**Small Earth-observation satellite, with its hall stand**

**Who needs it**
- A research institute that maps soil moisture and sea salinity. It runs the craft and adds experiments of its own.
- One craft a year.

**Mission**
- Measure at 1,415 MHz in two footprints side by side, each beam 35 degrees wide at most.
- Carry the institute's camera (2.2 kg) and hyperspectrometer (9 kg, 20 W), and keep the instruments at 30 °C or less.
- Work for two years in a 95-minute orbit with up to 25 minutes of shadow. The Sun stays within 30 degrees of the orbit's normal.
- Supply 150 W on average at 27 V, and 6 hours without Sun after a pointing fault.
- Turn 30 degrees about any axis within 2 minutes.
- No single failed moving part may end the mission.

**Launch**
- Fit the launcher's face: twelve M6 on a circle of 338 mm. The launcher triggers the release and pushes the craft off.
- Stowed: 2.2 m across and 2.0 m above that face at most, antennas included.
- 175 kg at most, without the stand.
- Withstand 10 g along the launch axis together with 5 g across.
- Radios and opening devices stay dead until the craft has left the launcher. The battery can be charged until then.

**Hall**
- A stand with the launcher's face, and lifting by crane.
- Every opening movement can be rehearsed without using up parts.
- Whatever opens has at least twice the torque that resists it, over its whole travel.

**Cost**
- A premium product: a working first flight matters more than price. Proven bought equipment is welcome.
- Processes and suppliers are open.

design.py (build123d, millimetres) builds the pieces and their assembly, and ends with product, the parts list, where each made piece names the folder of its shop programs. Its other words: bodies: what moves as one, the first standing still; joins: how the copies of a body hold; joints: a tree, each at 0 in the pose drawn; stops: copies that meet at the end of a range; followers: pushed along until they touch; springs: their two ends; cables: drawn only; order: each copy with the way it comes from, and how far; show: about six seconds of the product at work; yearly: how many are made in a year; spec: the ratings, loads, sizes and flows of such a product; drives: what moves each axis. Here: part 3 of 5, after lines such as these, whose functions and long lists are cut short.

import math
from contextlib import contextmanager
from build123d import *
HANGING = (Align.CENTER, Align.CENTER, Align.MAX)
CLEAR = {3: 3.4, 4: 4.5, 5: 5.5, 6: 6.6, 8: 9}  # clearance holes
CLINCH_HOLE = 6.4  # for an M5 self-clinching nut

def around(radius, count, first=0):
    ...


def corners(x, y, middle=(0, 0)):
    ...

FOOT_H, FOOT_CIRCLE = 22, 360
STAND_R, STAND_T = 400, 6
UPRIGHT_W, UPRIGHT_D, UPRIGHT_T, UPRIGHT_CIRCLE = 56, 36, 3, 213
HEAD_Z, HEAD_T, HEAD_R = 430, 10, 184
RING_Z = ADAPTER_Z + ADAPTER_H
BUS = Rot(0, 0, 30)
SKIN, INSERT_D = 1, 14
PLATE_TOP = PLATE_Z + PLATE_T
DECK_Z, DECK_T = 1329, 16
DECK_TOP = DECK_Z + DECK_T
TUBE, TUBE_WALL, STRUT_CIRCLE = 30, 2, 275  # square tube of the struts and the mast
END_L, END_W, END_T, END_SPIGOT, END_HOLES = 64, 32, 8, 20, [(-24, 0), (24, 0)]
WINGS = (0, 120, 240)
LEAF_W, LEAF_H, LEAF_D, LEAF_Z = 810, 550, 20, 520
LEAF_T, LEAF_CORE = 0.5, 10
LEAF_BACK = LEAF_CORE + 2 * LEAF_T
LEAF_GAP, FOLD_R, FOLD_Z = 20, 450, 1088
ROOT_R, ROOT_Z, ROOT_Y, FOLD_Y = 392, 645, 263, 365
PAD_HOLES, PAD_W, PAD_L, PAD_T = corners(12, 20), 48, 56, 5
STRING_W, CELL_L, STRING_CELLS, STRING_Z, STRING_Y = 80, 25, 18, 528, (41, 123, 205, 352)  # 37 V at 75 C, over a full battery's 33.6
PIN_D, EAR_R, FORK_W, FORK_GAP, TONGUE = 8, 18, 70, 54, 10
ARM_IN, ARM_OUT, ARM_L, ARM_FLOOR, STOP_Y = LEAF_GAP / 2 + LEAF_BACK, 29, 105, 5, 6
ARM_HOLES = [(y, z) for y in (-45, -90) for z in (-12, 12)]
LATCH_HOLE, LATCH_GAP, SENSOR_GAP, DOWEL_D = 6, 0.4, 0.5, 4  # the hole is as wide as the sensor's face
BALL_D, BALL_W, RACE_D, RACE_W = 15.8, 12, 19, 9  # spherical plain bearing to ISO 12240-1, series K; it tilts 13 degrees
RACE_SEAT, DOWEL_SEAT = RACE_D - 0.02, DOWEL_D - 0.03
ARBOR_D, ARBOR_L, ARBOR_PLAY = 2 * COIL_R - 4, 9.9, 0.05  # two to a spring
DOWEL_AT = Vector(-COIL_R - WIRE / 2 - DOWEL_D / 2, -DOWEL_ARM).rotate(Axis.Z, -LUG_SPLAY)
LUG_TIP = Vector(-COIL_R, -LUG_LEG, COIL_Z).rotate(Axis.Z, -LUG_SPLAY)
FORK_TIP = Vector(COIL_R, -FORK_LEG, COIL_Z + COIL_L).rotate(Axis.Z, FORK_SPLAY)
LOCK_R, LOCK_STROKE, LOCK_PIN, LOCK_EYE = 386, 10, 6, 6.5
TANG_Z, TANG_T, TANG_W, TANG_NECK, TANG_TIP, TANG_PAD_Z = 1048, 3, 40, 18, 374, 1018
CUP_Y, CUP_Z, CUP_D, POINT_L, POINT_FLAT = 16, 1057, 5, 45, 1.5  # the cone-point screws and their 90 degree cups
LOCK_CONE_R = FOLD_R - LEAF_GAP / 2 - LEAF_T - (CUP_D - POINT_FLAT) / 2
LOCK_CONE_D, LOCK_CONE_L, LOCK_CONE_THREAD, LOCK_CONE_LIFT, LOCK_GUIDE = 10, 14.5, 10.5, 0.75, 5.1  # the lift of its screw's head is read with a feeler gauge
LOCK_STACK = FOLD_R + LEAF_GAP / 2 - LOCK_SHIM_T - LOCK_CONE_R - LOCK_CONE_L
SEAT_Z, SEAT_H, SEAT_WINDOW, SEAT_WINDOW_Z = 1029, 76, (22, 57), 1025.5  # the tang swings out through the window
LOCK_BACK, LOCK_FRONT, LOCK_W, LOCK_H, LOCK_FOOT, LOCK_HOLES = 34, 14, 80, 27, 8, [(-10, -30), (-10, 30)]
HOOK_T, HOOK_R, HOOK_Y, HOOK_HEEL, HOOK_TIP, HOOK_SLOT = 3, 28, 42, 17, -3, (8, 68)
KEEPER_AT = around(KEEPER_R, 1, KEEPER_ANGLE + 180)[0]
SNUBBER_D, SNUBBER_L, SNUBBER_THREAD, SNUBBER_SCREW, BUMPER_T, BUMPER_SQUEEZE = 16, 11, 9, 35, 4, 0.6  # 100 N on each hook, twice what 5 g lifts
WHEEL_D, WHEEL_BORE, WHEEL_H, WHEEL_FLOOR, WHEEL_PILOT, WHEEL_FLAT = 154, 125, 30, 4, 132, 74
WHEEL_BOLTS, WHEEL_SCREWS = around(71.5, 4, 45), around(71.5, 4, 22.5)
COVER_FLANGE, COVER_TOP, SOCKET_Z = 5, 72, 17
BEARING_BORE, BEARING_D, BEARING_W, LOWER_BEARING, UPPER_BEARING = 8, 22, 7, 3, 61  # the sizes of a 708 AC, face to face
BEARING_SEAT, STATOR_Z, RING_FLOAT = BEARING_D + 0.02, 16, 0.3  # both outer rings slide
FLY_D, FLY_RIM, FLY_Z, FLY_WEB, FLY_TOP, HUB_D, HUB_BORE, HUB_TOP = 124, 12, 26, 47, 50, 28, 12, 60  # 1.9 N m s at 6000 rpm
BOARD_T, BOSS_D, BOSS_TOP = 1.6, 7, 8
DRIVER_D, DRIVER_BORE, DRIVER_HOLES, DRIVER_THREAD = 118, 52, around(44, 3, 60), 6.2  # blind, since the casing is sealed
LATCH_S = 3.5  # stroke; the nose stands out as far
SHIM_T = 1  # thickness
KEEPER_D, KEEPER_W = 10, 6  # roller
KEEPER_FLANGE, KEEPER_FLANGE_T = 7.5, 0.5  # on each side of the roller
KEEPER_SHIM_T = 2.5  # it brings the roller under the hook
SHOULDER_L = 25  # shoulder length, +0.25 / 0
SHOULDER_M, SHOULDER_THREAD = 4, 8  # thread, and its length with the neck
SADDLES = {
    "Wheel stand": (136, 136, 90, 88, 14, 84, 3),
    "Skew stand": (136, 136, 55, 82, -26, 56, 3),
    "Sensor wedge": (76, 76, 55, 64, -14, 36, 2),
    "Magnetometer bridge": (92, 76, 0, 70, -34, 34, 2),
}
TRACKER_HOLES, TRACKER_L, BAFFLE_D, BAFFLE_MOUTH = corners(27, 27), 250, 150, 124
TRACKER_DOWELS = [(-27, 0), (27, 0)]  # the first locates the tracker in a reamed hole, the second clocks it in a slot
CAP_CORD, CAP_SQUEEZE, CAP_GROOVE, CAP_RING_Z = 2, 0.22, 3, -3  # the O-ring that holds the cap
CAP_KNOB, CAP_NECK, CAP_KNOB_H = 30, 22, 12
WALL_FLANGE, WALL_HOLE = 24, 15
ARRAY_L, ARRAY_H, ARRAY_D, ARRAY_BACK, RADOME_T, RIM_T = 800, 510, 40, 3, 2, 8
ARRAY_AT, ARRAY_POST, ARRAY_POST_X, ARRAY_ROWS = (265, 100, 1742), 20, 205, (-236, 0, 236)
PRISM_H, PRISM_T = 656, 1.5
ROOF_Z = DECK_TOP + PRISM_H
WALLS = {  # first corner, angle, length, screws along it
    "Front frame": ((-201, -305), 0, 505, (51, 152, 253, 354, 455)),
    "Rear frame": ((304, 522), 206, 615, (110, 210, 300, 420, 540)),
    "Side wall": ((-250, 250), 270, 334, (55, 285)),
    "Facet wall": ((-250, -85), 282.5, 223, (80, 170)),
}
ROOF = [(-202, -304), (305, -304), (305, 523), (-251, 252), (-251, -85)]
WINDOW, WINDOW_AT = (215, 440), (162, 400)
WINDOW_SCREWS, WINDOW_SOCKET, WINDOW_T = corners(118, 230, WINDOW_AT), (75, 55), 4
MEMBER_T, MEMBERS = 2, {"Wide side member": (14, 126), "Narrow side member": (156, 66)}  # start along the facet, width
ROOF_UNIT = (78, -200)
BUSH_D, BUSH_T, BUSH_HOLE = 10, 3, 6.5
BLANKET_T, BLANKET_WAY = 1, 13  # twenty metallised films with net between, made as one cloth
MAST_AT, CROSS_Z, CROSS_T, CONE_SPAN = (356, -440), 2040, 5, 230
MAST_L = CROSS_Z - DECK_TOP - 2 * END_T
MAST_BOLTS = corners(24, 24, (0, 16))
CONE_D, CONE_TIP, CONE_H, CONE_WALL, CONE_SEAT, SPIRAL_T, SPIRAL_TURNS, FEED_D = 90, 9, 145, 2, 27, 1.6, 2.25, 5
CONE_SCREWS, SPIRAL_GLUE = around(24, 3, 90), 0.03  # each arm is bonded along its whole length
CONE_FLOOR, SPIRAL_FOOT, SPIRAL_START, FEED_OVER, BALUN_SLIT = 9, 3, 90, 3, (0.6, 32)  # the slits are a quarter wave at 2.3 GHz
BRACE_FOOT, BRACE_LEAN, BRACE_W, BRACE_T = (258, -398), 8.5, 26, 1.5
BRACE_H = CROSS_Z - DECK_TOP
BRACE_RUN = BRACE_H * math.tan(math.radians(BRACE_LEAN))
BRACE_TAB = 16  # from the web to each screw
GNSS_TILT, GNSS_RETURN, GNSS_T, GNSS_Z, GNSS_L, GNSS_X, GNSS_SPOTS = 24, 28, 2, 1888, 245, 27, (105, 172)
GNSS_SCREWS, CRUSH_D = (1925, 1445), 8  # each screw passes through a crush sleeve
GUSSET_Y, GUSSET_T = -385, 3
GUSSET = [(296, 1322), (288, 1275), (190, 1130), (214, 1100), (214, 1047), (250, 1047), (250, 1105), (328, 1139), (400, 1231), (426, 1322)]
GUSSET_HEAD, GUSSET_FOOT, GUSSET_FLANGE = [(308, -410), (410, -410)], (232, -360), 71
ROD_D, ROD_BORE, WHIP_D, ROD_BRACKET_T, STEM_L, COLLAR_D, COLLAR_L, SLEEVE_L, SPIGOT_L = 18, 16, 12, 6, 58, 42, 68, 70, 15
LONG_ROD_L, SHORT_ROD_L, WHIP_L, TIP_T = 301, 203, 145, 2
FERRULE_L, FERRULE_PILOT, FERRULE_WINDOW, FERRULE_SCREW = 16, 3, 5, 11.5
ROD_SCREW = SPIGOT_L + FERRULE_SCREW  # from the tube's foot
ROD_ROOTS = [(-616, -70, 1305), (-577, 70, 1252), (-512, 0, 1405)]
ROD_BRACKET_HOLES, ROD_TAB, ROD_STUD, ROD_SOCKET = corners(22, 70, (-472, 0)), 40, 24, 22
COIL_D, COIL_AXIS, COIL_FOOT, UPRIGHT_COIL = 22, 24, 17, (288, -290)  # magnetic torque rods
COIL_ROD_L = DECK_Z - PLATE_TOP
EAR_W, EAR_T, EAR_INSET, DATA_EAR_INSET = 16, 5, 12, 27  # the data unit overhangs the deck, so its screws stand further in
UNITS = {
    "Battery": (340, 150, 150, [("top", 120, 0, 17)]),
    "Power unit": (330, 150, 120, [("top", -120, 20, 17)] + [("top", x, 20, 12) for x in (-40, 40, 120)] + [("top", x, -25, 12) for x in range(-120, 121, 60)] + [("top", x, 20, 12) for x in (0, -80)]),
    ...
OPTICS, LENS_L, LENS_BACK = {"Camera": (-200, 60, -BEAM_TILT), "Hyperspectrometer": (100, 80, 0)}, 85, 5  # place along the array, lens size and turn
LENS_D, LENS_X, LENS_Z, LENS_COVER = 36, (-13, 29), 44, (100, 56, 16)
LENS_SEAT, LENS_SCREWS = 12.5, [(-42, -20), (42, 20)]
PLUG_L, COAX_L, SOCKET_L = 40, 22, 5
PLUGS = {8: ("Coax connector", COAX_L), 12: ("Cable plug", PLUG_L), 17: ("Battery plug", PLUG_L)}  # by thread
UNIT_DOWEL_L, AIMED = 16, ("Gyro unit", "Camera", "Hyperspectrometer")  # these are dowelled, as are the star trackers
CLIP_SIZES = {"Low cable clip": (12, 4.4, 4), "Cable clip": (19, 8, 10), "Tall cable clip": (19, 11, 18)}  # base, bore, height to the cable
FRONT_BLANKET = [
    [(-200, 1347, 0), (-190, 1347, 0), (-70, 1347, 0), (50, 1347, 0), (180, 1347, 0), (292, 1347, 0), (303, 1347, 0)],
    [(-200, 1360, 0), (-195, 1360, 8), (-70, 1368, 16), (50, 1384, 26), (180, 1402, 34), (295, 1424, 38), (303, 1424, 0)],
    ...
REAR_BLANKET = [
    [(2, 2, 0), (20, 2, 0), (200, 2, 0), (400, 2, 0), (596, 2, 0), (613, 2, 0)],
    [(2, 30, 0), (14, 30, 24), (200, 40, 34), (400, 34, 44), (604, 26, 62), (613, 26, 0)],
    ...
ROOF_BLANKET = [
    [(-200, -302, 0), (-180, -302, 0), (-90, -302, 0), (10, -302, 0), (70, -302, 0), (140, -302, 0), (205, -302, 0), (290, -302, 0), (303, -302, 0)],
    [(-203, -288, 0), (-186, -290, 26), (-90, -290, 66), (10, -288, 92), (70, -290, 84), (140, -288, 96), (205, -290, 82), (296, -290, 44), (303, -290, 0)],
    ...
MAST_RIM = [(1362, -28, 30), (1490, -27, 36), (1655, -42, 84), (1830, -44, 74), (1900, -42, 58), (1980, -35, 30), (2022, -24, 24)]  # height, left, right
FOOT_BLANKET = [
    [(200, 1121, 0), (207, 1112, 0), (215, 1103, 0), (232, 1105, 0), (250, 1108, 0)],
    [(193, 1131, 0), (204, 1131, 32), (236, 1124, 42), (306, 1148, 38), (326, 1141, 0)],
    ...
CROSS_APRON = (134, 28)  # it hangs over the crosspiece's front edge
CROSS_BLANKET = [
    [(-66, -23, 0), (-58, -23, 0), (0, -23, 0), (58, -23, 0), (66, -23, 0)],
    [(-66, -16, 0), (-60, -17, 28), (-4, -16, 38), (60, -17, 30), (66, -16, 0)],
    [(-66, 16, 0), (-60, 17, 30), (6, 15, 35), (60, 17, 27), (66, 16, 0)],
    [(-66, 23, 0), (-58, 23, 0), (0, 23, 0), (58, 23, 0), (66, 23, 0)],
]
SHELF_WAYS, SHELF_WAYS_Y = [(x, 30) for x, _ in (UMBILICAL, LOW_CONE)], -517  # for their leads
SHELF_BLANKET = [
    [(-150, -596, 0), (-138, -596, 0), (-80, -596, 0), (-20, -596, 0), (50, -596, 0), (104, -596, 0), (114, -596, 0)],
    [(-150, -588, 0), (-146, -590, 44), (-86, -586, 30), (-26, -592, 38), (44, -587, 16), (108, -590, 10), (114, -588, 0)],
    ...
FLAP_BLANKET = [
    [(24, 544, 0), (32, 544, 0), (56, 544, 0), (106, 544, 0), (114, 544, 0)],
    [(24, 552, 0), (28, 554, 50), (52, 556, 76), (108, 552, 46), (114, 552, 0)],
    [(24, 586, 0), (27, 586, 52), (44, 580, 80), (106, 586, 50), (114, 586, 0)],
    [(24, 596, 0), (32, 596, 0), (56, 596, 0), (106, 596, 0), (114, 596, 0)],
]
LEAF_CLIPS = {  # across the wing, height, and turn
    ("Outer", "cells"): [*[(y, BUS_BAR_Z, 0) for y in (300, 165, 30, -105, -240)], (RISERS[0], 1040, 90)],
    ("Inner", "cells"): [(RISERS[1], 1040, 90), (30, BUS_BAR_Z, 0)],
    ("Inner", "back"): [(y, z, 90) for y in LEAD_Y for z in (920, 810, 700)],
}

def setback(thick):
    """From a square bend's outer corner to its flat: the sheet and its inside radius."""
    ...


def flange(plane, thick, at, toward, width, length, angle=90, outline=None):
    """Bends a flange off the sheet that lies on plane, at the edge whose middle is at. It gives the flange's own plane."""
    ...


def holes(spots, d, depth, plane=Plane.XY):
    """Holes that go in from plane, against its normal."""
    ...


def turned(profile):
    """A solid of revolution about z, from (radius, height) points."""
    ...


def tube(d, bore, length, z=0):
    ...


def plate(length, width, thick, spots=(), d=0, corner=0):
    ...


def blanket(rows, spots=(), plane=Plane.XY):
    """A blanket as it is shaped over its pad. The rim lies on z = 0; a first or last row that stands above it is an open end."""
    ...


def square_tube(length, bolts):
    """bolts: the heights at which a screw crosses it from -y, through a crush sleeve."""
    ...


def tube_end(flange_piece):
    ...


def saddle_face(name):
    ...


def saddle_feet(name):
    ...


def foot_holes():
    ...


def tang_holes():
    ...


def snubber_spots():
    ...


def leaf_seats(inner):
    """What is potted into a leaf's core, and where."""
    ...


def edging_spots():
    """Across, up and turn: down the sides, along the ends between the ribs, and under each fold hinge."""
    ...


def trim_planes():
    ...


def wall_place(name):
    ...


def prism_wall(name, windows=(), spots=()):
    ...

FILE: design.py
def make_side_wall():
    vents = [(275, 130, 8), (235, 115, 5), (170, 112, 5), (100, 112, 5), (170, 88, 8), (275, 50, 5)]
    return prism_wall("Side wall", [(*WINDOW_AT, *WINDOW)], [(x, z, BUSH_HOLE) for x, z in WINDOW_SCREWS] + vents)


def make_facet_wall():
    return prism_wall("Facet wall", spots=[(148, 125, 6)])


def make_payload_radiator():
    with BuildPart() as sheet:
        add(plate(WINDOW[0] + 40, WINDOW[1] + 40, WINDOW_T, [(x - WINDOW_AT[0], z - WINDOW_AT[1]) for x, z in WINDOW_SCREWS], 4, 4))
        holes([WINDOW_SOCKET], 16.2, WINDOW_T, Plane.XY.offset(WINDOW_T))
    return sheet.part


def make_radiator_bush():
    """One on each face of the wall; its spigot keeps the screw off the hole's edge."""
    r, spigot, bore, reach = BUSH_D / 2, BUSH_HOLE / 2 - 0.1, CLEAR[4] / 2, PRISM_T / 2 - 0.15
    return turned([(bore, -reach), (spigot, -reach), (spigot, 0), (r, 0), (r, BUSH_T), (bore, BUSH_T)])


def make_wide_side_member():
    return plate(MEMBERS["Wide side member"][1], PRISM_H - 8, MEMBER_T)


def make_narrow_side_member():
    return plate(MEMBERS["Narrow side member"][1], PRISM_H - 8, MEMBER_T)


def array_posts():
    return [(ARRAY_AT[0] - ARRAY_POST / 2, ARRAY_AT[1] + side * ARRAY_POST_X) for side in (-1, 1)]


def roof_bridge():
    return Pos(*ROOF_UNIT) * Rot(0, 0, 90)


def make_roof():
    flat = lambda place, x, y: tuple((place * Pos(x, y)).position)[:2]
    face = Plane.XY.offset(PRISM_T)
    with BuildPart() as roof:
        with BuildSketch():
            Polygon(*ROOF, align=None)
            with Locations((-90, 80), (110, 20), (110, 250)):
                Circle(85, mode=Mode.SUBTRACT)
        extrude(amount=PRISM_T)
        holes([flat(wall_place(name), x, WALL_HOLE) for name in WALLS for x in WALLS[name][3]], CLEAR[5], PRISM_T, face)
        holes(array_posts(), CLEAR[6], PRISM_T, face)
        holes([flat(roof_bridge(), *spot) for spot in saddle_feet("Magnetometer bridge")], CLINCH_HOLE, PRISM_T, face)
    return roof.part


def make_front_blanket():
    return blanket(FRONT_BLANKET)


def make_rear_blanket():
    return blanket(REAR_BLANKET)


def make_roof_blanket():
    return blanket(ROOF_BLANKET)


def make_corner_blanket():
    with BuildPart() as piece:
        with BuildSketch():
            Polygon((0, 0), (0, 135), (-30, 118), (-165, 0), align=None)
        extrude(amount=BLANKET_T)
    return piece.part


def optics_reach(name):
    """From the unit's centre to the array's face."""
    return UNITS[name][0] / 2 + LENS_L + LENS_BACK


def make_aperture_blanket():
    """It frames the array, and leaves the lenses clear."""
    (_, start), (_, end) = ROOF[1:3]
    with BuildPart() as piece:
        with BuildSketch():
            Polygon((start, DECK_TOP + 1), (end, DECK_TOP + 1), (end, ROOF_Z), (start, ROOF_Z), align=None)
            with Locations(ARRAY_AT[1:]):
                RectangleRounded(ARRAY_L - 40, ARRAY_H - 40, 10, mode=Mode.SUBTRACT)
            for name, (y, d, turn) in OPTICS.items():
                with Locations((y + optics_reach(name) * math.tan(math.radians(turn)), DECK_TOP + UNITS[name][2] / 2)):
                    Circle(d / 2 + 2, mode=Mode.SUBTRACT)
        extrude(amount=BLANKET_T)
    return piece.part


# Mast and antennas


def make_mast():
    return square_tube(MAST_L, [z - DECK_TOP - END_T for z in GNSS_SCREWS])


def make_mast_foot():
    """Four screws come up through the gusset and the deck."""
    rows = [y for _, y in MAST_BOLTS]
    with BuildPart() as sole:
        with BuildSketch():
            with Locations((0, (min(rows) + max(rows)) / 2)):
                RectangleRounded(END_L, max(rows) - min(rows) + END_W / 2, 6)
        extrude(amount=END_T)
        holes(MAST_BOLTS, 6, END_T, Plane.XY.offset(END_T))
    return tube_end(sole.part)


def make_crush_sleeve():
    return tube(CRUSH_D, 5.3, TUBE - TUBE_WALL)


def brace_head():
    return BRACE_FOOT[0] + BRACE_RUN + BRACE_TAB - MAST_AT[0], BRACE_FOOT[1] - MAST_AT[1]


def make_crosspiece():
    face = Plane.XY.offset(CROSS_T)
    with BuildPart() as cross:
        with BuildSketch():
            Rectangle(CONE_SPAN, 50)
            with Locations((brace_head()[0], 20)):
                SlotOverall(70, 30, rotation=90)
            with Locations((-CONE_SPAN / 2, 0), (CONE_SPAN / 2, 0)):
                Circle(33)
                Circle(8, mode=Mode.SUBTRACT)
        extrude(amount=CROSS_T)
        holes(END_HOLES + [brace_head()], 5, CROSS_T, face)
        holes([(side * CONE_SPAN / 2 + x, y) for side in (-1, 1) for x, y in CONE_SCREWS], CLEAR[4], CROSS_T, face)
    return cross.part


def make_mast_brace():
    """A leaning channel with a tab at each end."""
    lean, bend = math.radians(BRACE_LEAN), setback(BRACE_T)
    length = (BRACE_H - 2 * bend * (1 - math.sin(lean)) - BRACE_T * math.sin(lean)) / math.cos(lean)
    along = Vector(math.sin(lean), 0, math.cos(lean))
    with BuildPart() as brace:
        with Locations((-bend, 0)):
            Box(BRACE_TAB + 9 - bend, BRACE_W - 2 * bend, BRACE_T, align=(Align.MAX, Align.CENTER, Align.MIN))
        web = flange(Plane.XY, BRACE_T, (-bend, 0), (1, 0), BRACE_W - 2 * bend, length, 90 - BRACE_LEAN)
        flange(web, BRACE_T, web.origin + along * length, along, BRACE_W - 2 * bend, BRACE_TAB + 8, BRACE_LEAN - 90)
        for side in (-1, 1):
            flange(web, BRACE_T, web.origin + along * length / 2 + Vector(0, side * (BRACE_W / 2 - bend)), (0, side, 0), length - 60, 8, -90)
        holes([(-BRACE_TAB, 0)], CLEAR[5], BRACE_T, Plane.XY.offset(BRACE_T))
        holes([(BRACE_RUN + BRACE_TAB, 0)], CLEAR[5], BRACE_T, Plane.XY.offset(BRACE_H))
    return brace.part


def gnss_face():
    """The outer face of the patch bracket, in the mast's front frame: x across, y up, z out from the mast's axis."""
    tilt, bend = math.radians(GNSS_TILT), setback(GNSS_T) - GNSS_T
    return Plane((0, GNSS_Z - bend * math.sin(tilt), TUBE / 2 + GNSS_T + bend * (1 - math.cos(tilt))), (1, 0, 0), (0, math.sin(tilt), math.cos(tilt)))


def gnss_spots():
    return [(GNSS_X, -y) for y in GNSS_SPOTS]


def make_patch_bracket():
    seat, face, half = Plane.XY.offset(TUBE / 2), gnss_face(), TUBE / 2
    back, radius = math.radians(GNSS_RETURN), setback(GNSS_T) - GNSS_T
    with BuildPart() as bracket:
        with Locations((0, GNSS_Z, half)):
            Box(TUBE, GNSS_SCREWS[0] + 10 - GNSS_Z, GNSS_T, align=(Align.CENTER, Align.MIN, Align.MIN))
        outline = [face.from_local_coords(p) for p in ((half, -20), (GNSS_X + 42, -75), (GNSS_X + 42, -GNSS_L), (-half, -GNSS_L))]
        sheet = flange(seat, GNSS_T, (0, GNSS_Z), (0, -1, 0), TUBE, 0, GNSS_TILT, outline)
        knee = face.from_local_coords((0, -GNSS_L, -GNSS_T))
        drop = knee.Z - radius * (math.cos(math.radians(GNSS_TILT)) - math.cos(back)) - half - (radius + GNSS_T) * (1 - math.cos(back))
        strut = flange(sheet, GNSS_T, knee, -face.y_dir, TUBE, drop / math.sin(back), -GNSS_TILT - GNSS_RETURN)
        end = strut.from_local_coords((0, drop / math.sin(back)))
        flange(strut, GNSS_T, end, strut.y_dir, TUBE, end.Y - GNSS_SCREWS[1] + 8, GNSS_RETURN)
        holes([(0, z) for z in GNSS_SCREWS], CLEAR[5], GNSS_T, seat.offset(GNSS_T))
        holes(gnss_spots(), 12.5, GNSS_T, face)
    return bracket.part


def mast_front_rows():
    face = gnss_face()
    low, high = (face.from_local_coords((0, -y)) for y in (GNSS_L + 6, 62))
    tops = [(-19, 19, 1362, 22), (-19, 24, 1490, 30), (-26, 80, low.Y, low.Z), (-24, 71, high.Y, high.Z), (-26, 40, 1900, 27), (-24, 22, 1980, 24), (-19, 19, 2022, 19)]
    return [[(left, z, 0), (a, y, out), ((a + b) / 2, y, out + (k not in (2, 3)) * 4), (b, y, out), (right, z, 0)] for k, ((z, left, right), (a, b, y, out)) in enumerate(zip(MAST_RIM, tops))]


def mast_back_rows():
    return [[(-right, z, 0), (2 - right + (right > 30) * 10, z, 20), (0, z, 25 - k % 2 * 3), (-left - 3, z, 20), (-left, z, 0)] for k, (z, left, right) in enumerate(MAST_RIM)]


def make_mast_front_blanket():
    return blanket(mast_front_rows(), gnss_spots(), gnss_face())


def make_mast_back_blanket():
    return blanket(mast_back_rows())


def make_cross_blanket():
    return blanket(CROSS_BLANKET)


def make_apron_blanket():
    return plate(*CROSS_APRON, BLANKET_T, corner=8)


def make_foot_blanket():
    return blanket(FOOT_BLANKET)


def make_shelf_blanket():
    return blanket(SHELF_BLANKET, SHELF_WAYS, Plane.XZ.offset(-SHELF_WAYS_Y))


def make_flap_blanket():
    return blanket(FLAP_BLANKET)


def make_mast_gusset():
    """It props the deck's ear from the main plate."""
    face, bend = Plane.XZ.offset(-GUSSET_Y - GUSSET_T), setback(GUSSET_T)
    (left, top), (right, _), (toe, low), (heel, _) = GUSSET[0], GUSSET[-1], GUSSET[4], GUSSET[5]
    with BuildPart() as gusset:
        with BuildSketch(face):
            Polygon(*GUSSET, align=None)
        extrude(amount=GUSSET_T)
        flange(face, GUSSET_T, ((left + right) / 2, 0, top), (0, 0, 1), right - left, GUSSET_FLANGE + GUSSET_T - bend)
        flange(face, GUSSET_T, ((toe + heel) / 2, 0, low), (0, 0, -1), heel - toe, 36 - bend, -90)
        holes(GUSSET_HEAD, CLEAR[5], GUSSET_T, Plane.XY.offset(DECK_Z))
        holes([(MAST_AT[0] + x, MAST_AT[1] + y) for x, y in MAST_BOLTS], CLEAR[6], GUSSET_T, Plane.XY.offset(DECK_Z))
        holes([GUSSET_FOOT], CLEAR[5], GUSSET_T, Plane.XY.offset(PLATE_TOP + GUSSET_T))
    return gusset.part


def cone_radius(z):
    return CONE_D / 2 - (CONE_D - CONE_TIP) / 2 * z / CONE_H


def make_cone_base():
    """The ground cup, with the connector's thread in its floor."""
    plug, rim = CONE_D / 2 - CONE_WALL - 1.2, CONE_D / 2 + SPIRAL_T
    with BuildPart() as base:
        add(turned([(4, 0), (33, 0), (35, 2), (35, CONE_SEAT - 6), (rim, CONE_SEAT - 3), (rim, CONE_SEAT), (plug, CONE_SEAT), (plug, CONE_SEAT + 3),
                    (32, CONE_SEAT + 3), (32, CONE_FLOOR), (4, CONE_FLOOR)]))
        holes(CONE_SCREWS, 4, CONE_FLOOR, Plane.XY.offset(CONE_FLOOR))
    return base.part


def make_cone():
    hollow = CONE_H - 12
    return turned([(CONE_D / 2 - CONE_WALL, 0), (CONE_D / 2, 0), (CONE_TIP / 2, CONE_H), (FEED_D / 2 + 0.1, CONE_H), (FEED_D / 2 + 0.1, hollow), (cone_radius(hollow) - CONE_WALL, hollow)])


def make_cone_spiral():
    """One arm, bonded to the cone. A cone has two, half a turn apart, which touch neither each other nor the base."""
    with BuildPart() as arm:
        foot, tip = CONE_D / 2 + SPIRAL_GLUE, CONE_TIP / 2 + SPIRAL_GLUE
        add(turned([(foot, 0), (foot + SPIRAL_T, 0), (tip + SPIRAL_T, CONE_H), (tip, CONE_H)]))
        quarter = Rot(0, 0, SPIRAL_START) * Face(Wire.make_polygon([(x, y, SPIRAL_FOOT) for x, y in ((2, -2), (40, -40), (60, 0), (40, 40), (2, 2))]))
        add(Solid.extrude_linear_with_rotation(quarter, (0, 0, SPIRAL_FOOT), (0, 0, CONE_H - 1 - SPIRAL_FOOT), 360 * SPIRAL_TURNS), mode=Mode.INTERSECT)
    return arm.part


def make_cone_feed():
    """The feed's outer conductor, slit into a balun: its two halves drive the arms in antiphase."""
    with BuildPart() as feed:
        add(tube(FEED_D, FEED_D - 2, CONE_SEAT - CONE_FLOOR + CONE_H + FEED_OVER, CONE_FLOOR - CONE_SEAT))
        with Locations((0, 0, CONE_H + FEED_OVER)):
            Box(BALUN_SLIT[0], FEED_D, BALUN_SLIT[1], align=HANGING, mode=Mode.SUBTRACT)
    return feed.part


def make_gnss_patch():
    with BuildPart() as patch:
        add(plate(88, 58, 4, corner=3))
        add(plate(80, 50, 11, corner=5))
        add(tube(12, 8, 12, -12))
        holes([(0, 0), *corners(34, 19)], 5, 1, Plane.XY.offset(11))  # its sunk screws
    return patch.part


def make_rod_bracket():
    """It lies on the deck, in the craft's own frame, with a tab for each rod."""
    thick, bend, face = ROD_BRACKET_T, setback(ROD_BRACKET_T), Plane.XY.offset(DECK_TOP)
    (long_x, long_y, long_z), (short_x, short_y, short_z), (whip_x, _, whip_z) = ROD_ROOTS
    with BuildPart() as bracket:
        with BuildSketch(face):
            with Locations((-440, 0)):
                Rectangle(50, 2 * short_y + ROD_TAB, align=(Align.MAX, Align.CENTER))
                for x, y, _ in ROD_ROOTS:
                    with Locations((0, y)):
                        Rectangle(-440 - x - bend, ROD_TAB, align=(Align.MAX, Align.CENTER))
        extrude(amount=thick)
        holes(ROD_BRACKET_HOLES, CLEAR[5], thick, face.offset(thick))
        for x, y, z in ROD_ROOTS:
            up = z > DECK_TOP
            flange(face, thick, (x + bend, y), (-1, 0), ROD_TAB, abs(z - DECK_TOP - (bend if up else thick - bend)) + 14, 90 if up else -90)
            holes([(y, z)], 8.4, thick, Plane.YZ.offset(x + thick))
    return bracket.part


def make_rod_stem():
    spigot, end = ROD_BORE / 2 - 0.05, STEM_L + SPIGOT_L
    return turned([(4, 0), (9.5, 0), (10, 0.5), (10, STEM_L), (spigot, STEM_L), (spigot, end - 0.5), (spigot - 0.5, end), (2.5, end), (2.5, ROD_SOCKET), (4, ROD_SOCKET)])


def ferrule(d):
    """The feed's centre wire comes up its axis and is soldered in its window; a screw then draws it against the tube's bare bore."""
    r, pilot = d / 2 - 1.05, 2.45
    with BuildPart() as piece:
        add(turned([(0.75, -FERRULE_PILOT), (pilot - 0.3, -FERRULE_PILOT), (pilot, 0.3 - FERRULE_PILOT), (pilot, 0), (r, 0), (r, FERRULE_L - 0.5), (r - 0.5, FERRULE_L),
                    (0, FERRULE_L), (0, FERRULE_WINDOW), (0.75, FERRULE_WINDOW)]))
        holes([(0, FERRULE_WINDOW)], 4, d, Plane.XZ.offset(d / 2))
        holes([(0, FERRULE_SCREW)], 3, d, Plane.XZ.offset(d / 2))
    return piece.part


def make_rod_ferrule():
    return ferrule(ROD_D)


def make_whip_ferrule():
    return ferrule(WHIP_D)


def cross_drilled(blank, r):
    """With the hole for the ferrule's screw, on the +y side."""
    with BuildPart() as piece:
        add(blank)
        holes([(0, ROD_SCREW)], CLEAR[3], r, Plane((0, r, 0), (-1, 0, 0), (0, 1, 0)))
    return piece.part


def make_rod_collar():
    r, bore = COLLAR_D / 2, ROD_D / 2 + 0.05
    return cross_drilled(turned([(bore, 0), (r - 2, 0), (r, 2), (r, COLLAR_L - 3), (r - 3, COLLAR_L), (bore, COLLAR_L)]), r)


def make_long_rod():
    return cross_drilled(tube(ROD_D, ROD_BORE, LONG_ROD_L), ROD_D / 2)


def make_short_rod():
    return cross_drilled(tube(ROD_D, ROD_BORE, SHORT_ROD_L), ROD_D / 2)


def make_whip_sleeve():
    spigot, end = WHIP_D / 2 - 1.05, SLEEVE_L + SPIGOT_L
    return turned([(4, 0), (10.5, 0), (11, 0.5), (11, SLEEVE_L - 12), (8.5, SLEEVE_L), (spigot, SLEEVE_L), (spigot, end - 0.5), (spigot - 0.5, end), (2.5, end), (2.5, ROD_SOCKET), (4, ROD_SOCKET)])


def make_whip():
    return cross_drilled(tube(WHIP_D, WHIP_D - 2, WHIP_L), WHIP_D / 2)


def tube_tip(d):
    """Closes a tube with a wall of 1; its spigot leaves room for the adhesive."""
    spigot = d / 2 - 1.05
    return turned([(0, -8), (spigot - 0.5, -8), (spigot, -7.5), (spigot, 0), (d / 2, 0), (d / 2, TIP_T - 1), (d / 2 - 1, TIP_T), (0, TIP_T)])


def make_rod_tip():
    return tube_tip(ROD_D)


def make_whip_tip():
    return tube_tip(WHIP_D)


# Bought equipment and its covers


def unit_holes(name):
    length, width, *_ = UNITS[name]
    half = length / 2 - (DATA_EAR_INSET if name == "Data unit" else EAR_INSET)
    return [(x, side * (width + EAR_W) / 2) for side in (-1, 1) for x in ((-half, half) if length > 60 else (0,))]


def unit_dowels(name):
    return [(0, side * (UNITS[name][1] + EAR_W) / 2) for side in (-1, 1)] if name in AIMED else []


def unit_ports(name):
    """Each socket's mouth, with z pointing out, and its thread."""
    length, width, height, ports = UNITS[name]
    spot = lambda face, a, b: {"top": ((a, b, height), (0, 0, 1)), "front": ((a, -width / 2, b), (0, -1, 0)), "back": ((a, width / 2, b), (0, 1, 0)),
                               "left": ((-length / 2, a, b), (-1, 0, 0)), "right": ((length / 2, a, b), (1, 0, 0))}[face]
    return [(Location(Plane(spot(face, a, b)[0], z_dir=spot(face, a, b)[1]).offset(3)), d) for face, a, b, d in ports]


def lens_face():
    return Pos(sum(LENS_X) / 2, -UNITS["Star sensor"][1] / 2, LENS_Z) * Rot(90, 0, 0)


def make_unit(name):
    length, width, height, _ = UNITS[name]
    with BuildPart() as unit:
        add(plate(length, width, height, corner=3))
        add(plate(length, width + 2 * EAR_W, EAR_T, unit_holes(name), CLEAR[5], 3))
        holes(unit_dowels(name), DOWEL_D, EAR_T, Plane.XY.offset(EAR_T))
        with BuildSketch(Plane.XY.offset(height - 4)):
            Rectangle(length + 2, width + 2)
            RectangleRounded(length - 1.6, width - 1.6, 2.2, mode=Mode.SUBTRACT)
        extrude(amount=0.8, mode=Mode.SUBTRACT)  # the lid's seam
        if length > 60:
            holes(corners(length / 2 - 6, width / 2 - 6), 5, 2, Plane.XY.offset(height))  # its sunk screws
        for port, d in unit_ports(name):
            add(port * tube(d + 6, 0, 3, -3))
            holes([(0, 0)], d, 12, Plane(port))
        if name in OPTICS:
            lens = Plane((length / 2, 0, height / 2), z_dir=(1, 0, 0))
            add(lens * tube(OPTICS[name][1], 0, LENS_L))
            holes([(0, 0)], OPTICS[name][1] - 8, 30, lens.offset(LENS_L))
        if name == "Star sensor":
            for x in LENS_X:
                add(Plane((x, -width / 2, LENS_Z), z_dir=(0, -1, 0)) * tube(LENS_D, LENS_D - 6, 12))
            holes(LENS_SCREWS, 4, 12, Plane(lens_face()))
        if name == "Sun sensor":
            holes([(0, 0)], 14, 1.5, Plane.XY.offset(height))
    return unit.part


def make_lens_cover():
    """Taken off before flight."""
    with BuildPart() as cover:
        add(plate(*LENS_COVER, corner=4))
        holes([(x - sum(LENS_X) / 2, 0) for x in LENS_X], LENS_D + 0.4, LENS_SEAT, Plane.XY.offset(LENS_SEAT))
        holes(LENS_SCREWS, CLEAR[4], LENS_COVER[2], Plane.XY.offset(LENS_COVER[2]))
    return cover.part


def tracker_port():
    return Location(Plane((0, 36, 34), z_dir=(0, 1, 0)))


def make_star_tracker():
    mouth, rim = BAFFLE_MOUTH / 2, BAFFLE_D / 2
    with BuildPart() as tracker:
        add(plate(72, 72, 70, corner=6))
        add(turned([(0, 70), (34, 70), (34, 82), (58, 104), (68, 160), (68, TRACKER_L - 14), (rim, TRACKER_L - 10), (rim, TRACKER_L), (mouth, TRACKER_L), (mouth, TRACKER_L - 8),
                    (66, TRACKER_L - 10), (66, 200), (50, 199), (66, 198), (66, 161), (40, 160), (65, 159), (56, 105), (24, 84), (0, 84)]))
        holes(TRACKER_HOLES, 4, 12, Plane.XY.offset(12))
        holes(TRACKER_DOWELS, DOWEL_SEAT, UNIT_DOWEL_L, Plane.XY.offset(UNIT_DOWEL_L))
        holes([(0, 0)], 12, 12, Plane(tracker_port()))
    return tracker.part

def make_tracker_cap():
    """Pulled off by its knob before flight; the hole through it lets the air in."""
    plug, floor, low, high = BAFFLE_MOUTH / 2 - 0.2, BAFFLE_MOUTH / 2 - CAP_CORD + CAP_SQUEEZE, CAP_RING_Z - CAP_GROOVE / 2, CAP_RING_Z + CAP_GROOVE / 2
    knob, neck, top = CAP_KNOB / 2, CAP_NECK / 2, 3 + CAP_KNOB_H
    return turned([(1.5, -7.8), (plug - 0.8, -7.8), (plug, -7), (plug, low), (floor, low), (floor, high), (plug, high), (plug, 0), (plug + 2, 0), (plug + 2, 2), (plug + 1, 3),
                   (neck, 3), (neck, top - 4), (knob, top - 4), (knob, top - 1), (knob - 1, top), (1.5, top)])


def make_cap_ring():
    with BuildPart() as ring:
        Torus((BAFFLE_MOUTH - CAP_CORD + CAP_SQUEEZE) / 2, CAP_CORD / 2)
    return ring.part


def make_torque_rod():
    with BuildPart() as rod:
        add(tube(COIL_D - 4, 0, COIL_ROD_L))
        add(tube(COIL_D, 0, COIL_ROD_L - 24, 12))
        holes([(0, 0)], 6, 16, Plane.XY.offset(COIL_ROD_L))
        holes([(0, 0)], 6, 16, Plane.XY.offset(16))
    return rod.part


def make_cable_plug(d=12):
    """Keyed; its tail takes a cable or a laced bundle of 11."""
    r = d / 2
    return turned([(0, -8), (r, -8), (r, 0), (r + 2, 0), (r + 2, 13), (r + 1, 14), (r + 1, 30), (6.5, 33), (6.5, PLUG_L), (0, PLUG_L)])


def make_panel_socket():
    """M12, in an M16 x 1.5 hole."""
    with BuildPart() as socket:
        with BuildSketch():
            RegularPolygon(9, 6, major_radius=False)
        extrude(amount=SOCKET_L)
        add(tube(16, 0, 9, -9))
        holes([(0, 0)], 12, 10, Plane.XY.offset(SOCKET_L))
    return socket.part


def make_umbilical_socket():
    """A panel socket with a plain mouth, and a groove in it for the plug's latches."""
    with BuildPart() as socket:
        add(make_panel_socket())
        add(tube(13.2, 11, 2, -2), mode=Mode.SUBTRACT)
    return socket.part


def make_umbilical_plug():
    """A pull on its sleeve draws its latches in; the launcher's has a lanyard there."""
    return turned([(0, -8), (5.95, -8), (5.95, -6.9), (6.4, -5.9), (6.4, -5.1), (5.95, -5.1), (5.95, 0), (9, 0), (9, 16), (7, 18), (7, 30), (5.5, 33), (5.5, PLUG_L), (0, PLUG_L)])


def make_coax_connector(stud=9):
    """50 ohm, with an M8 x 0.75 body."""
    with BuildPart() as plug:
        with BuildSketch():
            RegularPolygon(5.5, 6, major_radius=False)
        extrude(amount=7)
        add(turned([(0, -stud), (4, -stud), (4, 16), (2.5, 17), (2.5, COAX_L), (0, COAX_L)]))
    return plug.part


def make_cable_clip(name):
    """A bonded base with its tie; the cable runs along x."""
    base, bore, height = CLIP_SIZES[name]
    with BuildPart() as clip:
        add(plate(base, base, base / 12, corner=3))
        with BuildSketch(Plane.YZ):
            Rectangle(0.75 * bore, height, align=(Align.CENTER, Align.MIN))
            with Locations((0, height)):
                Circle(bore / 2 + 1.2)
                Circle(bore / 2, mode=Mode.SUBTRACT)
        extrude(amount=2, both=True)
    return clip.part


# Standard parts


def make_screw(d, length, head="cap"):
    across, high, key = {"cap": {3: (5.5, 3, 2.5), 4: (7, 4, 3), 5: (8.5, 5, 4), 6: (10, 6, 5), 8: (13, 8, 6)}, "button": {3: (5.7, 1.65, 2), 4: (7.6, 2.2, 2.5), 5: (9.5, 2.75, 3)}}[head][d]
    crown = [(across / 2, 0.9 * high), (0.45 * across, high)] if head == "cap" else [(across / 2, 0.2 * high), (0.4 * across, 0.65 * high), (0.22 * across, high)]
    with BuildPart() as screw:
        add(turned([(0, -length), (0.38 * d, -length), (d / 2, 0.12 * d - length), (d / 2, 0), (across / 2, 0), *crown, (0, high)]))
        with BuildSketch(Plane.XY.offset(high)):
            RegularPolygon(key / 2, 6, major_radius=False)
        extrude(amount=-0.55 * high, mode=Mode.SUBTRACT)
    return screw.part


def make_sunk_screw(length):
    """M3."""
    with BuildPart() as screw:
        add(turned([(0, -length), (1.2, -length), (1.5, 0.3 - length), (1.5, -1.86), (3.36, 0), (0, 0)]))
        with BuildSketch():
            RegularPolygon(1, 6, major_radius=False)
        extrude(amount=-1.1, mode=Mode.SUBTRACT)
    return screw.part


def make_set_screw(d, length):
    with BuildPart() as screw:
        add(turned([(0, -length), (0.4 * d, -length), (d / 2, 0.1 * d - length), (d / 2, 0), (0, 0)]))
        with BuildSketch():
            RegularPolygon(d / 4, 6, major_radius=False)
        extrude(amount=-0.58 * d, mode=Mode.SUBTRACT)
    return screw.part


def make_nut(d, flats, high):
    with BuildPart() as nut:
        with BuildSketch():
            RegularPolygon(flats / 2, 6, major_radius=False)
            Circle(d / 2, mode=Mode.SUBTRACT)
        extrude(amount=high)
    return nut.part


def make_locking_nut():
    with BuildPart() as nut:
        add(make_nut(5, 8, 4.7))
        add(turned([(2.5, 4.7), (3.75, 4.7), (3.2, 6.2), (2.5, 6.2)]))
    return nut.part


def make_clinch_nut():
    return turned([(2.5, -0.9), (CLINCH_HOLE / 2, -0.9), (CLINCH_HOLE / 2, 0), (4.35, 0), (4.35, 2), (2.5, 2)])


def make_pin_clip():
    with BuildPart() as clip:
        add(tube(12, 6, 0.7))
        Box(8, 5.3, 0.7, align=(Align.MIN, Align.CENTER, Align.MIN), mode=Mode.SUBTRACT)
    return clip.part


def make_dowel(length):
    return turned([(0, 0), (1.6, 0), (DOWEL_D / 2, 0.4), (DOWEL_D / 2, length - 0.4), (1.6, length), (0, length)])


def make_bearing_outer_ring():
    with BuildPart() as ring:
        add(tube(BEARING_D, BEARING_D - 4.4, BEARING_W))
        with Locations((0, 0, BEARING_W / 2)):
            Torus((BEARING_D + BEARING_BORE) / 4, 2.01, mode=Mode.SUBTRACT)
    return ring.part


def make_bearing_inner_ring():
    # The row of balls is drawn as its envelope, and the outer ring with both shoulders
    with BuildPart() as ring:
        add(tube(BEARING_BORE + 4.4, BEARING_BORE, BEARING_W))
        with Locations((0, 0, BEARING_W / 2)):
            Torus((BEARING_D + BEARING_BORE) / 4, 2)
    return ring.part


# The craft, in the order in which it is put together

PLACES, BODIES, JOINS, LEADS, SEATS = {}, {"bus": []}, [], {}, {"Plate": [], "Deck": []}
ORDER, JOINTS, STOPS, FOLLOWERS, SPRINGS, DRIVES, FEEDS = [], [], [], [], [], [], []
benches, panels, faces = [ORDER], {}, {}
UP, DOWN, FLIP = (0, 0, 1), (0, 0, -1), Rot(0, 180, 0)
TO_X, FROM_X = Rot(0, 90, 0), Rot(0, -90, 0)  # z turned to +x and to -x


def point(place, *at):
    return [round(v, 3) for v in (place * Pos(*at)).position]


def heading(place, way=UP):
    return [round(v, 5) + 0.0 for v in (place * Pos(way)).position - place.position]


def fit(piece, *places, way=UP, travel=40, body="bus", join=None, step=None):
    """Puts copies in their places, each from its own way. It gives the last copy's name."""
    steps = []
    for place in places:
        PLACES.setdefault(piece, []).append(place)
        name = f"{piece}-{len(PLACES[piece])}"
        BODIES.setdefault(body, []).append(name)
        if join:
            JOINS.append([name, *join])
        into = step or next((s for s in steps if s["from"] == heading(place, way)), None)
        if not into:
            steps.append(into := {"put": [], "from": heading(place, way), "travel": travel})
            benches[-1].append(into)
        into["put"].append(name)
    return name


def also(piece, place, body="bus", join=None):
    """A further part of the unit that was put last."""
    return fit(piece, place, body=body, join=join, step=benches[-1][-1])


@contextmanager
def aside(name, place=Location(), way=UP, travel=100):
    benches.append([])
    yield
    steps = benches.pop()
    benches[-1] += [{"group": name, "steps": steps}, {"put": ["@" + name], "from": heading(place, way), "travel": travel}]


def on(place, spots, z=0, turn=Location()):
    return [place * Pos(*spot, z) * turn for spot in spots]


def screws(d, length, places, head="Cap", body="bus", reach=10):
    fit(f"{head} screw M{d}x{length}", *places, travel=length + reach, body=body)


def clinch(sheet, places):
    fit("Clinch nut", *places, travel=10, join=(sheet, "press"))


def clip_face(name, place, sheet, travel=30):
    """The clips that the harness has on this face are bonded now."""
    benches[-1].append(step := {"put": [], "from": heading(place), "travel": travel})
    faces[name] = (place, sheet, step)


@contextmanager
def panel(name, z, thick, liners, **moves):
    """A sandwich; its inserts are potted before the second skin goes on."""
    with aside(name.lower(), **moves):
        skin = fit(f"{name} skin", BUS * Pos(0, 0, z))
        core = fit(f"{name} honeycomb", BUS * Pos(0, 0, z + SKIN), join=(skin, "glue"))
        benches[-1].append(potting := {"put": [], "from": list(UP), "travel": 40})
        panels[name] = (z + SKIN, core, potting)
        top = fit(f"{name} skin", BUS * Pos(0, 0, z + thick - SKIN), join=(core, "glue"))
        for piece, (x, y, _) in liners:
            fit(piece, BUS * Pos(x, y, z + thick), join=(top, "glue"))
        clip_face(f"under {name.lower()}", BUS * Pos(0, 0, z) * Rot(180, 0, 0), skin)
        clip_face(f"on {name.lower()}", BUS * Pos(0, 0, z + thick), top)
        yield


def pot(name, piece, places, d):
    """Pots an insert into a panel under each place; d: the hole in its skins."""
    z, core, potting = panels[name]
    for place in places:
        x, y, _ = point(BUS.inverse() * place, 0, 0, 0)
        SEATS[name].append((x, y, d))
        copy = fit(piece, BUS * Pos(x, y, z), join=(core, "glue"), step=potting)
    return copy


def bolt(name, places, d, length, through=False, reach=10):
    """Screws into a panel's threaded inserts, or through its plain ones."""
    pot(name, f"{name} sleeve" if through else f"{name} insert M{d}", places, CLEAR[d])
    screws(d, length, places, reach=reach)


def dowel(name, places):
    """What must keep its aim is reamed with its inserts and dowelled, once it is aligned."""
    for place in places:
        fit("Unit dowel", place * Pos(0, 0, -UNIT_DOWEL_L), travel=UNIT_DOWEL_L + 5, join=(pot(name, f"{name} dowel insert", [place], DOWEL_D + 0.2), "press"))


def plug(lead, place, d=12, piece=None, travel=20):
    sold_as, length = PLUGS[d]
    LEADS[lead] = ("bus", place * Pos(0, 0, length))
    return fit(piece or sold_as, place, travel=30 if piece else travel)


def socket(lead, place):
    fit("Panel socket", place, travel=20)
    LEADS[lead + " inside"] = ("bus", place * Pos(0, 0, -9) * FLIP)
    plug(lead, place * Pos(0, 0, SOCKET_L))


def plugs(copy, name, place):
    for k, (port, d) in enumerate(unit_ports(name), 1):
        plug(f"{copy} {k}", place * port, d, travel=60 if name == "Power unit" else 20)  # the power unit's inner row comes in under the outer


def equip(name, place, carrier=None, piece=None):
    """A bought unit with its screws and plugs, on a panel or on clinch nuts."""
    copy = fit(piece or name, place, travel=30)
    feet = on(place, unit_holes(name), EAR_T)
    if carrier:
        bolt(carrier, feet, 5, 16, reach=UNITS[name][2])
        dowel(carrier, on(place, unit_dowels(name), EAR_T))
    else:
        screws(5, 10, feet, reach=UNITS[name][2])
    plugs(copy, name, place)


def strut(piece, foot, length, sole="Tube end", turn=0):
    tube_copy = fit(piece, foot * Pos(0, 0, END_T))
    fit(sole, foot * Rot(0, 0, turn), way=DOWN, join=(tube_copy, "glue"))
    fit("Tube end", foot * Pos(0, 0, length + 2 * END_T) * FLIP, way=DOWN, join=(tube_copy, "glue"))


def wheel(name, place):
    """1:1 drive: a brushless motor between two preloaded bearings, under a brass flywheel."""
    rotor = name + " rotor"
    base = fit("Wheel base", place)
    stator = fit("Motor stator", place * Pos(0, 0, STATOR_Z), join=(base, "glue"))
    also("Motor windings", place * Pos(0, 0, STATOR_Z))
    also("Motor leads", place * Pos(0, 0, STATOR_Z))
    fit("Driver board", place * Pos(0, 0, BOSS_TOP))
    screws(3, 6, on(place, DRIVER_HOLES, BOSS_TOP + BOARD_T), "Button")
    socket(name, place * Pos(WHEEL_FLAT, 0, SOCKET_Z) * TO_X)
    with aside(rotor, place):
        shaft = fit("Wheel shaft", place, body=rotor)
        fit("Flywheel", place, body=rotor, join=(shaft, "press"))
        magnets = fit("Motor rotor", place * Pos(0, 0, STATOR_Z), way=DOWN, body=rotor, join=(shaft, "glue"))
        for z, way in ((LOWER_BEARING, DOWN), (UPPER_BEARING, UP)):  # each is pressed on by its inner ring
            fit("Bearing outer ring", place * Pos(0, 0, z), way=way, travel=15)
            also("Bearing inner ring", place * Pos(0, 0, z), rotor, (shaft, "press"))
        fit("Set screw", *[place * spot * Pos(0, 0, -2) for spot in trim_planes()], travel=15, body=rotor)  # set on the balancing machine, to 1 g mm in each plane
    fit("Preload spring", place * Pos(0, 0, UPPER_BEARING + BEARING_W))  # the upper ring slides, so the preload stays when the casing warms or bulges
    fit("Wheel cover", place, travel=60, join=(base, "glue"))  # the adhesive seals the casing, and the socket's thread
    screws(3, 12, on(place, WHEEL_SCREWS, WHEEL_H + COVER_FLANGE))
    axis = {"at": point(place, 0, 0, FLY_WEB), "axis": heading(place)}
    JOINTS.append({"name": name, "type": "hinge", "on": "bus", "moves": rotor, **axis})
    DRIVES.append({"joint": name, "by": [stator, magnets], "rated": 0.03, "peak": 0.05, "speed": 36000})  # 0.037 N m/A, and 1.4 A from the driver
    WHEELS[name] = place


def stood_wheel(name, stand, place, turn):
    face = place * saddle_face(stand) * Rot(0, 0, turn)
    with aside(name, travel=60):
        wheel(name, face)
        fit(stand, place, way=(0, 1, 0))
        screws(5, 45, on(face, WHEEL_BOLTS, WHEEL_H + COVER_FLANGE))
        fit("Nut M5", *on(face, WHEEL_BOLTS, -SADDLES[stand][-1], FLIP), travel=10)
    bolt("Plate", on(place, saddle_feet(stand), SADDLES[stand][-1]), 5, 12)


def cone(lead, place):
    seat = place * Pos(0, 0, CONE_SEAT)
    with aside(lead, place):
        base = fit("Cone base", place)
        with aside(lead + " feed", place, DOWN, 180):
            connector = plug(lead, place * FLIP, 8)
            fit("Cone feed", seat, travel=10, join=(connector, "solder"))
        former = fit("Cone", seat, travel=160, join=(base, "glue"))
        for turn in (0, 180):
            fit("Cone spiral", seat * Rot(0, 0, turn), travel=160, join=(former, "glue"))
    top, half = CONE_H + FEED_OVER, FEED_D / 2 - 0.5
    FEEDS.append((seat, [(0, 0, CONE_FLOOR - CONE_SEAT), (0, 0, top - 6), (half - 0.6, 0, top - 1)]))  # the centre wire is soldered to one half
    for side in (-1, 1):
        FEEDS.append((seat, [(side * half, 0, top), (side * (CONE_TIP / 2 + SPIRAL_T + 1), 0, top + 1), (side * (CONE_TIP / 2 + 1.2), 0, CONE_H - 1)]))


def hinge_unit(name, piece, hinge, body, fork_body, damped):
    """A hinge as it is built on the bench. It gives its fork and its lug.

    The lug's stack goes into the fork on a slave pin, which the hinge pin pushes out. This is done with the hinge open, where the spring
    needs least winding; the unit is then turned shut and tied until its leaf is screwed on.
    """
    fork = fit("Hinge fork", hinge, body=fork_body)
    with aside(f"{name} lug {damped + 1}", hinge, (-1, 0, 0), 50):
        lug = fit(piece, hinge, body=body)
        fit("Hinge bearing", hinge, travel=15, body=body, join=(lug, "press"))
        also("Hinge ball", hinge, fork_body)
        fit("Spring dowel", hinge * Pos(DOWEL_AT.X, DOWEL_AT.Y, -10), travel=20, body=body, join=(lug, "press"))  # the spring and the damper bear on it
        for k, end in enumerate((body, fork_body)):
            fit("Spring arbor", hinge * Pos(0, 0, BALL_W / 2 + ARBOR_PLAY + k * (ARBOR_L + ARBOR_PLAY)), travel=25, body=end)
        spring = fit("Hinge spring", hinge, travel=25, body=body)
        if damped:
            fit("Hinge shim", hinge * Pos(0, 0, FORK_GAP / 2 - SHIM_T - 0.05), travel=10, body=fork_body)  # it locates this hinge along the axis; the other floats
            fit("Damper case", hinge, way=DOWN, travel=25, body=fork_body)
            also("Damper rotor", hinge, body)
    SPRINGS.append({"copy": spring, "from": [body, point(hinge, *LUG_TIP)], "to": [fork_body, point(hinge, *FORK_TIP)]})
    fit("Hinge pin", hinge, way=DOWN, travel=80, body=fork_body)
    fit("Pin clip", hinge * Pos(0, 0, FORK_W / 2 + 0.15), way=(-1, 0, 0), travel=15, body=fork_body)
    nose, nut = hinge * Pos(EAR_R + (SENSOR_GAP if damped else LATCH_GAP), 0, 0) * FROM_X, hinge * Pos(ARM_OUT, 0, 0) * TO_X
    if damped:
        fit("Hinge sensor", nose, way=DOWN, travel=20, body=fork_body)  # it sees the latch hole
        fit("Lock nut M6", nut, travel=15, body=fork_body)
        LEADS[name] = (fork_body, nose * Pos(0, 0, -20) * FLIP)
    else:
        with aside(name + " latch", nose, DOWN, 20):
            fit("Latch body", nose, body=fork_body)
            latch = also("Latch pin", nose * Pos(0, 0, LATCH_GAP - LATCH_S), name + " latch")
            fit("Lock nut M6", nut, way=DOWN, travel=20, body=fork_body)
        JOINTS.append({"name": name + " latch", "type": "slide", "on": fork_body, "moves": name + " latch", "at": point(nose, 0, 0, 0), "axis": heading(nose), "range": [0, LATCH_S - LATCH_GAP]})
        FOLLOWERS.append({"joint": name + " latch", "between": [latch, lug], "toward": 1})
    return fork, lug


def lay_up_leaf(side, place, middle_rib, body):
    """The sandwich with what is potted into it, its ribs, its cells and the clips of its leads."""
    inner, floor = side == "Inner", place * Pos(0, 0, LEAF_T)
    pan = fit(f"{side} leaf", place, body=body)
    core = fit(f"{side} leaf core", floor, body=body, join=(pan, "glue"))
    for piece, spots in leaf_seats(inner).items():
        fit(piece, *on(floor, spots), travel=20, body=body, join=(core, "glue"))
    if inner:
        fit("Lock seat", floor * Pos(0, SEAT_Z - LEAF_Z), travel=20, body=body, join=(core, "glue"))
    back = fit(f"{side} back skin", floor * Pos(0, 0, LEAF_CORE), body=body, join=(core, "glue"))
    fit("Side rib", *on(place, [(-ROOT_Y, 0), (ROOT_Y, 0)], LEAF_BACK), body=body, join=(back, "glue"))
    fit(middle_rib, place * Pos(0, 0, LEAF_BACK), body=body, join=(back, "glue"))
    if not inner:
        for name, spots in edging_spots().items():
            fit(f"{name} edging", *[place * Pos(x, y, LEAF_BACK) * Rot(0, 0, turn) for x, y, turn in spots], travel=15, body=body, join=(back, "glue"))
    fit("Solar string", *on(place, [(way * y, STRING_Z - LEAF_Z) for way in (-1, 1) for y in STRING_Y], 0, FLIP), travel=10, body=body, join=(pan, "glue"))
    for face, sheet, level, turn in (("cells", pan, 0, FLIP), ("back", back, LEAF_BACK, Location())):
        spots = [place * Pos(-y if inner else y, z - LEAF_Z, level) * Rot(0, 0, angle) * turn for y, z, angle in LEAF_CLIPS.get((side, face), ())]
        if spots:
            fit("Low cable clip", *spots, travel=10, body=body, join=(sheet, "glue"))


def hinge_places(wing):
    root = [wing * Location(Plane((ROOT_R, side * ROOT_Y, ROOT_Z), (-1, 0, 0), (0, -1, 0))) for side in (-1, 1)]
    fold = [wing * Location(Plane((FOLD_R, side * FOLD_Y, FOLD_Z), (1, 0, 0), (0, -1, 0))) for side in (-1, 1)]
    return root, fold


def arm_screws(hinge, x, turn):
    return [hinge * Pos(x, y, z) * turn for y, z in ARM_HOLES]


def cone_points(wing):
    """The lock block's two screws, in the cups on the seat's back. They are turned in until the sprung cones' heads have lifted."""
    tip = LOCK_CONE_R - LEAF_CORE + CUP_D - POINT_FLAT
    spots = [wing * Pos(0, y, CUP_Z) for y in (-CUP_Y, CUP_Y)]
    fit("Cone point", *[spot * Pos(tip, 0) * FROM_X for spot in spots], way=DOWN, travel=POINT_L)
    fit("Lock nut M6", *[spot * Pos(LOCK_R + LOCK_FRONT, 0) * TO_X for spot in spots], travel=35)


def sprung_cone(name, tip, leaf_body, seat):
    """It slides in the outer leaf, and starts the leaves apart when the tang is let go."""
    back = tip * Pos(0, 0, LOCK_CONE_L)
    fit("Lock cone screw", back, travel=SHOULDER_L + SHOULDER_THREAD, body=name)
    fit("Lock shim", back * Pos(0, 0, LOCK_STACK), way=DOWN, travel=20, body=leaf_body)
    spring = fit("Lock spring", back, way=DOWN, travel=20, body=leaf_body)
    cone_copy = fit("Lock cone", tip, way=DOWN, travel=15, body=name)
    SPRINGS.append({"copy": spring, "from": [leaf_body, point(back, 0, 0, LOCK_STACK)], "to": [name, point(back, 0, 0, 0)]})
    JOINTS.append({"name": name, "type": "slide", "on": leaf_body, "moves": name, "at": point(back, 0, 0, 0), "axis": heading(tip, DOWN), "range": [0, LOCK_CONE_LIFT]})
    FOLLOWERS.append({"joint": name, "between": [cone_copy, seat], "toward": 1})


def hang_wing(k, wing):
    inner, outer, root, fold, release = (f"{word} {k}" for word in ("inner leaf", "outer leaf", "root", "fold", "release"))
    roots, folds = hinge_places(wing)
    inner_place = wing * Location(Plane((FOLD_R - LEAF_GAP / 2, 0, LEAF_Z), (0, -1, 0), (-1, 0, 0)))
    outer_place = wing * Location(Plane((FOLD_R + LEAF_GAP / 2, 0, LEAF_Z), (0, 1, 0), (1, 0, 0)))
    feet, lock = [(side * ROOT_Y + x, y) for side in (-1, 1) for x, y in foot_holes()], wing * Pos(LOCK_R, 0, PLATE_TOP + LOCK_H)
    pad_z, snubber_z = LEAF_BACK + LEAF_T, BUMPER_T - BUMPER_SQUEEZE + SNUBBER_L - LEAF_GAP
    with aside(inner, wing, (1, 0, 0)):
        lay_up_leaf("Inner", inner_place, "Short rib", inner)
    screws(4, 20, on(inner_place, feet, 0, FLIP), "Button", inner)
    with aside(outer, wing, (1, 0, 0), 120):
        lay_up_leaf("Outer", outer_place, "Centre rib", outer)
        fit("Rib pad", *on(outer_place, snubber_spots(), pad_z), body=outer)
        for piece, side in (("Left hook", -1), ("Right hook", 1)):
            hook = fit(piece, wing * Pos(ROOT_R, side * ROOT_Y, ROOT_Z), way=(-1, 0, 0), body=outer)
        screws(4, 20, on(outer_place, feet, -HOOK_T, FLIP), "Button", outer)
        for n, place in enumerate(on(outer_place, snubber_spots(), snubber_z, FLIP), 1):
            with aside(f"{outer} snubber {n}", place, travel=35):
                snubber = fit("Snubber", place, body=outer)
                fit("Snubber screw", place * Pos(0, 0, SNUBBER_THREAD - 3 - SNUBBER_SCREW) * FLIP, travel=15, body=outer)
                fit("Bumper", place * Pos(0, 0, SNUBBER_L), travel=10, body=outer, join=(snubber, "glue"))
        fit("Lock nut M6", *on(outer_place, snubber_spots(), pad_z + PAD_T), travel=15, body=outer)
        fit("Lock pad", outer_place * Pos(0, SEAT_Z - LEAF_Z, pad_z), body=outer)
        tang = fit("Lock tang", wing * Pos(FOLD_R + LEAF_GAP / 2, 0, TANG_Z), way=(-1, 0, 0), body=outer)
        screws(4, 20, on(outer_place, tang_holes(), -TANG_T, FLIP), "Button", outer)
        for n, y in enumerate((-CUP_Y, CUP_Y), 1):
            sprung_cone(f"lock cone {k} {n}", wing * Pos(LOCK_CONE_R, y, CUP_Z) * TO_X, outer, f"Lock seat-{k}")
    for damped, hinge in enumerate(folds):
        with aside(f"{fold} hinge {damped + 1}", travel=90):
            fold_stop = hinge_unit(fold, "Fold lug", hinge, inner, outer, damped)
        screws(4, 12, arm_screws(hinge, ARM_IN + ARM_FLOOR, TO_X), "Button", outer)
        screws(4, 12, arm_screws(hinge, -ARM_IN - ARM_FLOOR, FROM_X), "Button", inner)
    for n, seat in enumerate((roots[0] * Pos(*KEEPER_AT, FORK_W / 2), roots[1] * Pos(*KEEPER_AT, -FORK_W / 2) * FLIP), 1):
        stud, roller = seat * Pos(0, 0, KEEPER_SHIM_T), f"keeper {k} {n}"
        fit("Keeper shim", seat, way=heading(seat.inverse() * wing, DOWN), travel=60)
        fit("Keeper", stud, travel=25)
        keeper = also("Keeper roller", stud, roller)
        JOINTS.append({"name": roller, "type": "hinge", "on": "bus", "moves": roller, "at": point(stud, 0, 0, KEEPER_FLANGE_T + KEEPER_W / 2), "axis": heading(stud)})
    puller = fit("Puller body", lock)
    plunger = also("Puller pin", lock, release + " pin")
    LEADS[release] = ("bus", lock * Pos(0, 0, 48))
    JOINTS.extend([
        {"name": release, "type": "slide", "on": "bus", "moves": release + " pin", "at": point(lock, 0, 0, 0), "axis": list(UP), "range": [0, LOCK_STROKE]},
        {"name": root, "type": "hinge", "on": "bus", "moves": inner, "at": point(wing, ROOT_R, 0, ROOT_Z), "axis": heading(wing, (0, 1, 0)), "range": [0, 90],
         "after": {release: LOCK_STROKE}, "holds_by": [plunger, tang]},
        {"name": fold, "type": "hinge", "on": inner, "moves": outer, "at": point(wing, FOLD_R, 0, FOLD_Z), "axis": heading(wing, (0, -1, 0)), "range": [0, 180],
         "after": {release: LOCK_STROKE, root: 90}, "holds_by": [keeper, hook]},  # the fold is free from 73 degrees of the root
    ])
    STOPS.extend([{"joint": root, "at": 90, "between": list(ROOT_STOPS[k][::-1])}, {"joint": fold, "at": 180, "between": list(fold_stop)}])
    DRIVES.append({"joint": release, "by": [puller, plunger], "rated": 450, "peak": 450, "speed": 200})  # the pin asks 80 N on its dry film, and 240 N if that is gone


WHEELS, ROOT_STOPS = {}, {}
WING_PLACES = [Rot(0, 0, turn) for turn in WINGS]
ON_PLATE, UNDER_DECK, ON_DECK = BUS * Pos(0, 0, PLATE_TOP), BUS * Pos(0, 0, DECK_Z), BUS * Pos(0, 0, DECK_TOP)

# The stand, welded by MAG fillets
stand_base = fit("Stand base", Pos(0, 0, FOOT_H))
fit("Stand upright", *[Pos(x, y - UPRIGHT_D / 2, FOOT_H + STAND_T) * Rot(90, 0, 0) * FLIP for x, y in around(UPRIGHT_CIRCLE, 3, 60)], way=(0, 1, 0), join=(stand_base, "weld"))
stand_head = fit("Stand head", Pos(0, 0, HEAD_Z))
JOINS += [[stand_head, f"Stand upright-{k}", "weld"] for k in (1, 2, 3)]
fit("Levelling foot", *on(Location(), around(FOOT_CIRCLE, 6)), way=DOWN, travel=20)
fit("Lock nut M10", *on(Location(), around(FOOT_CIRCLE, 6), FOOT_H + STAND_T), travel=15)

# Core and main plate
separation = Pos(0, 0, RING_Z)
adapter = fit("Adapter ring", separation)
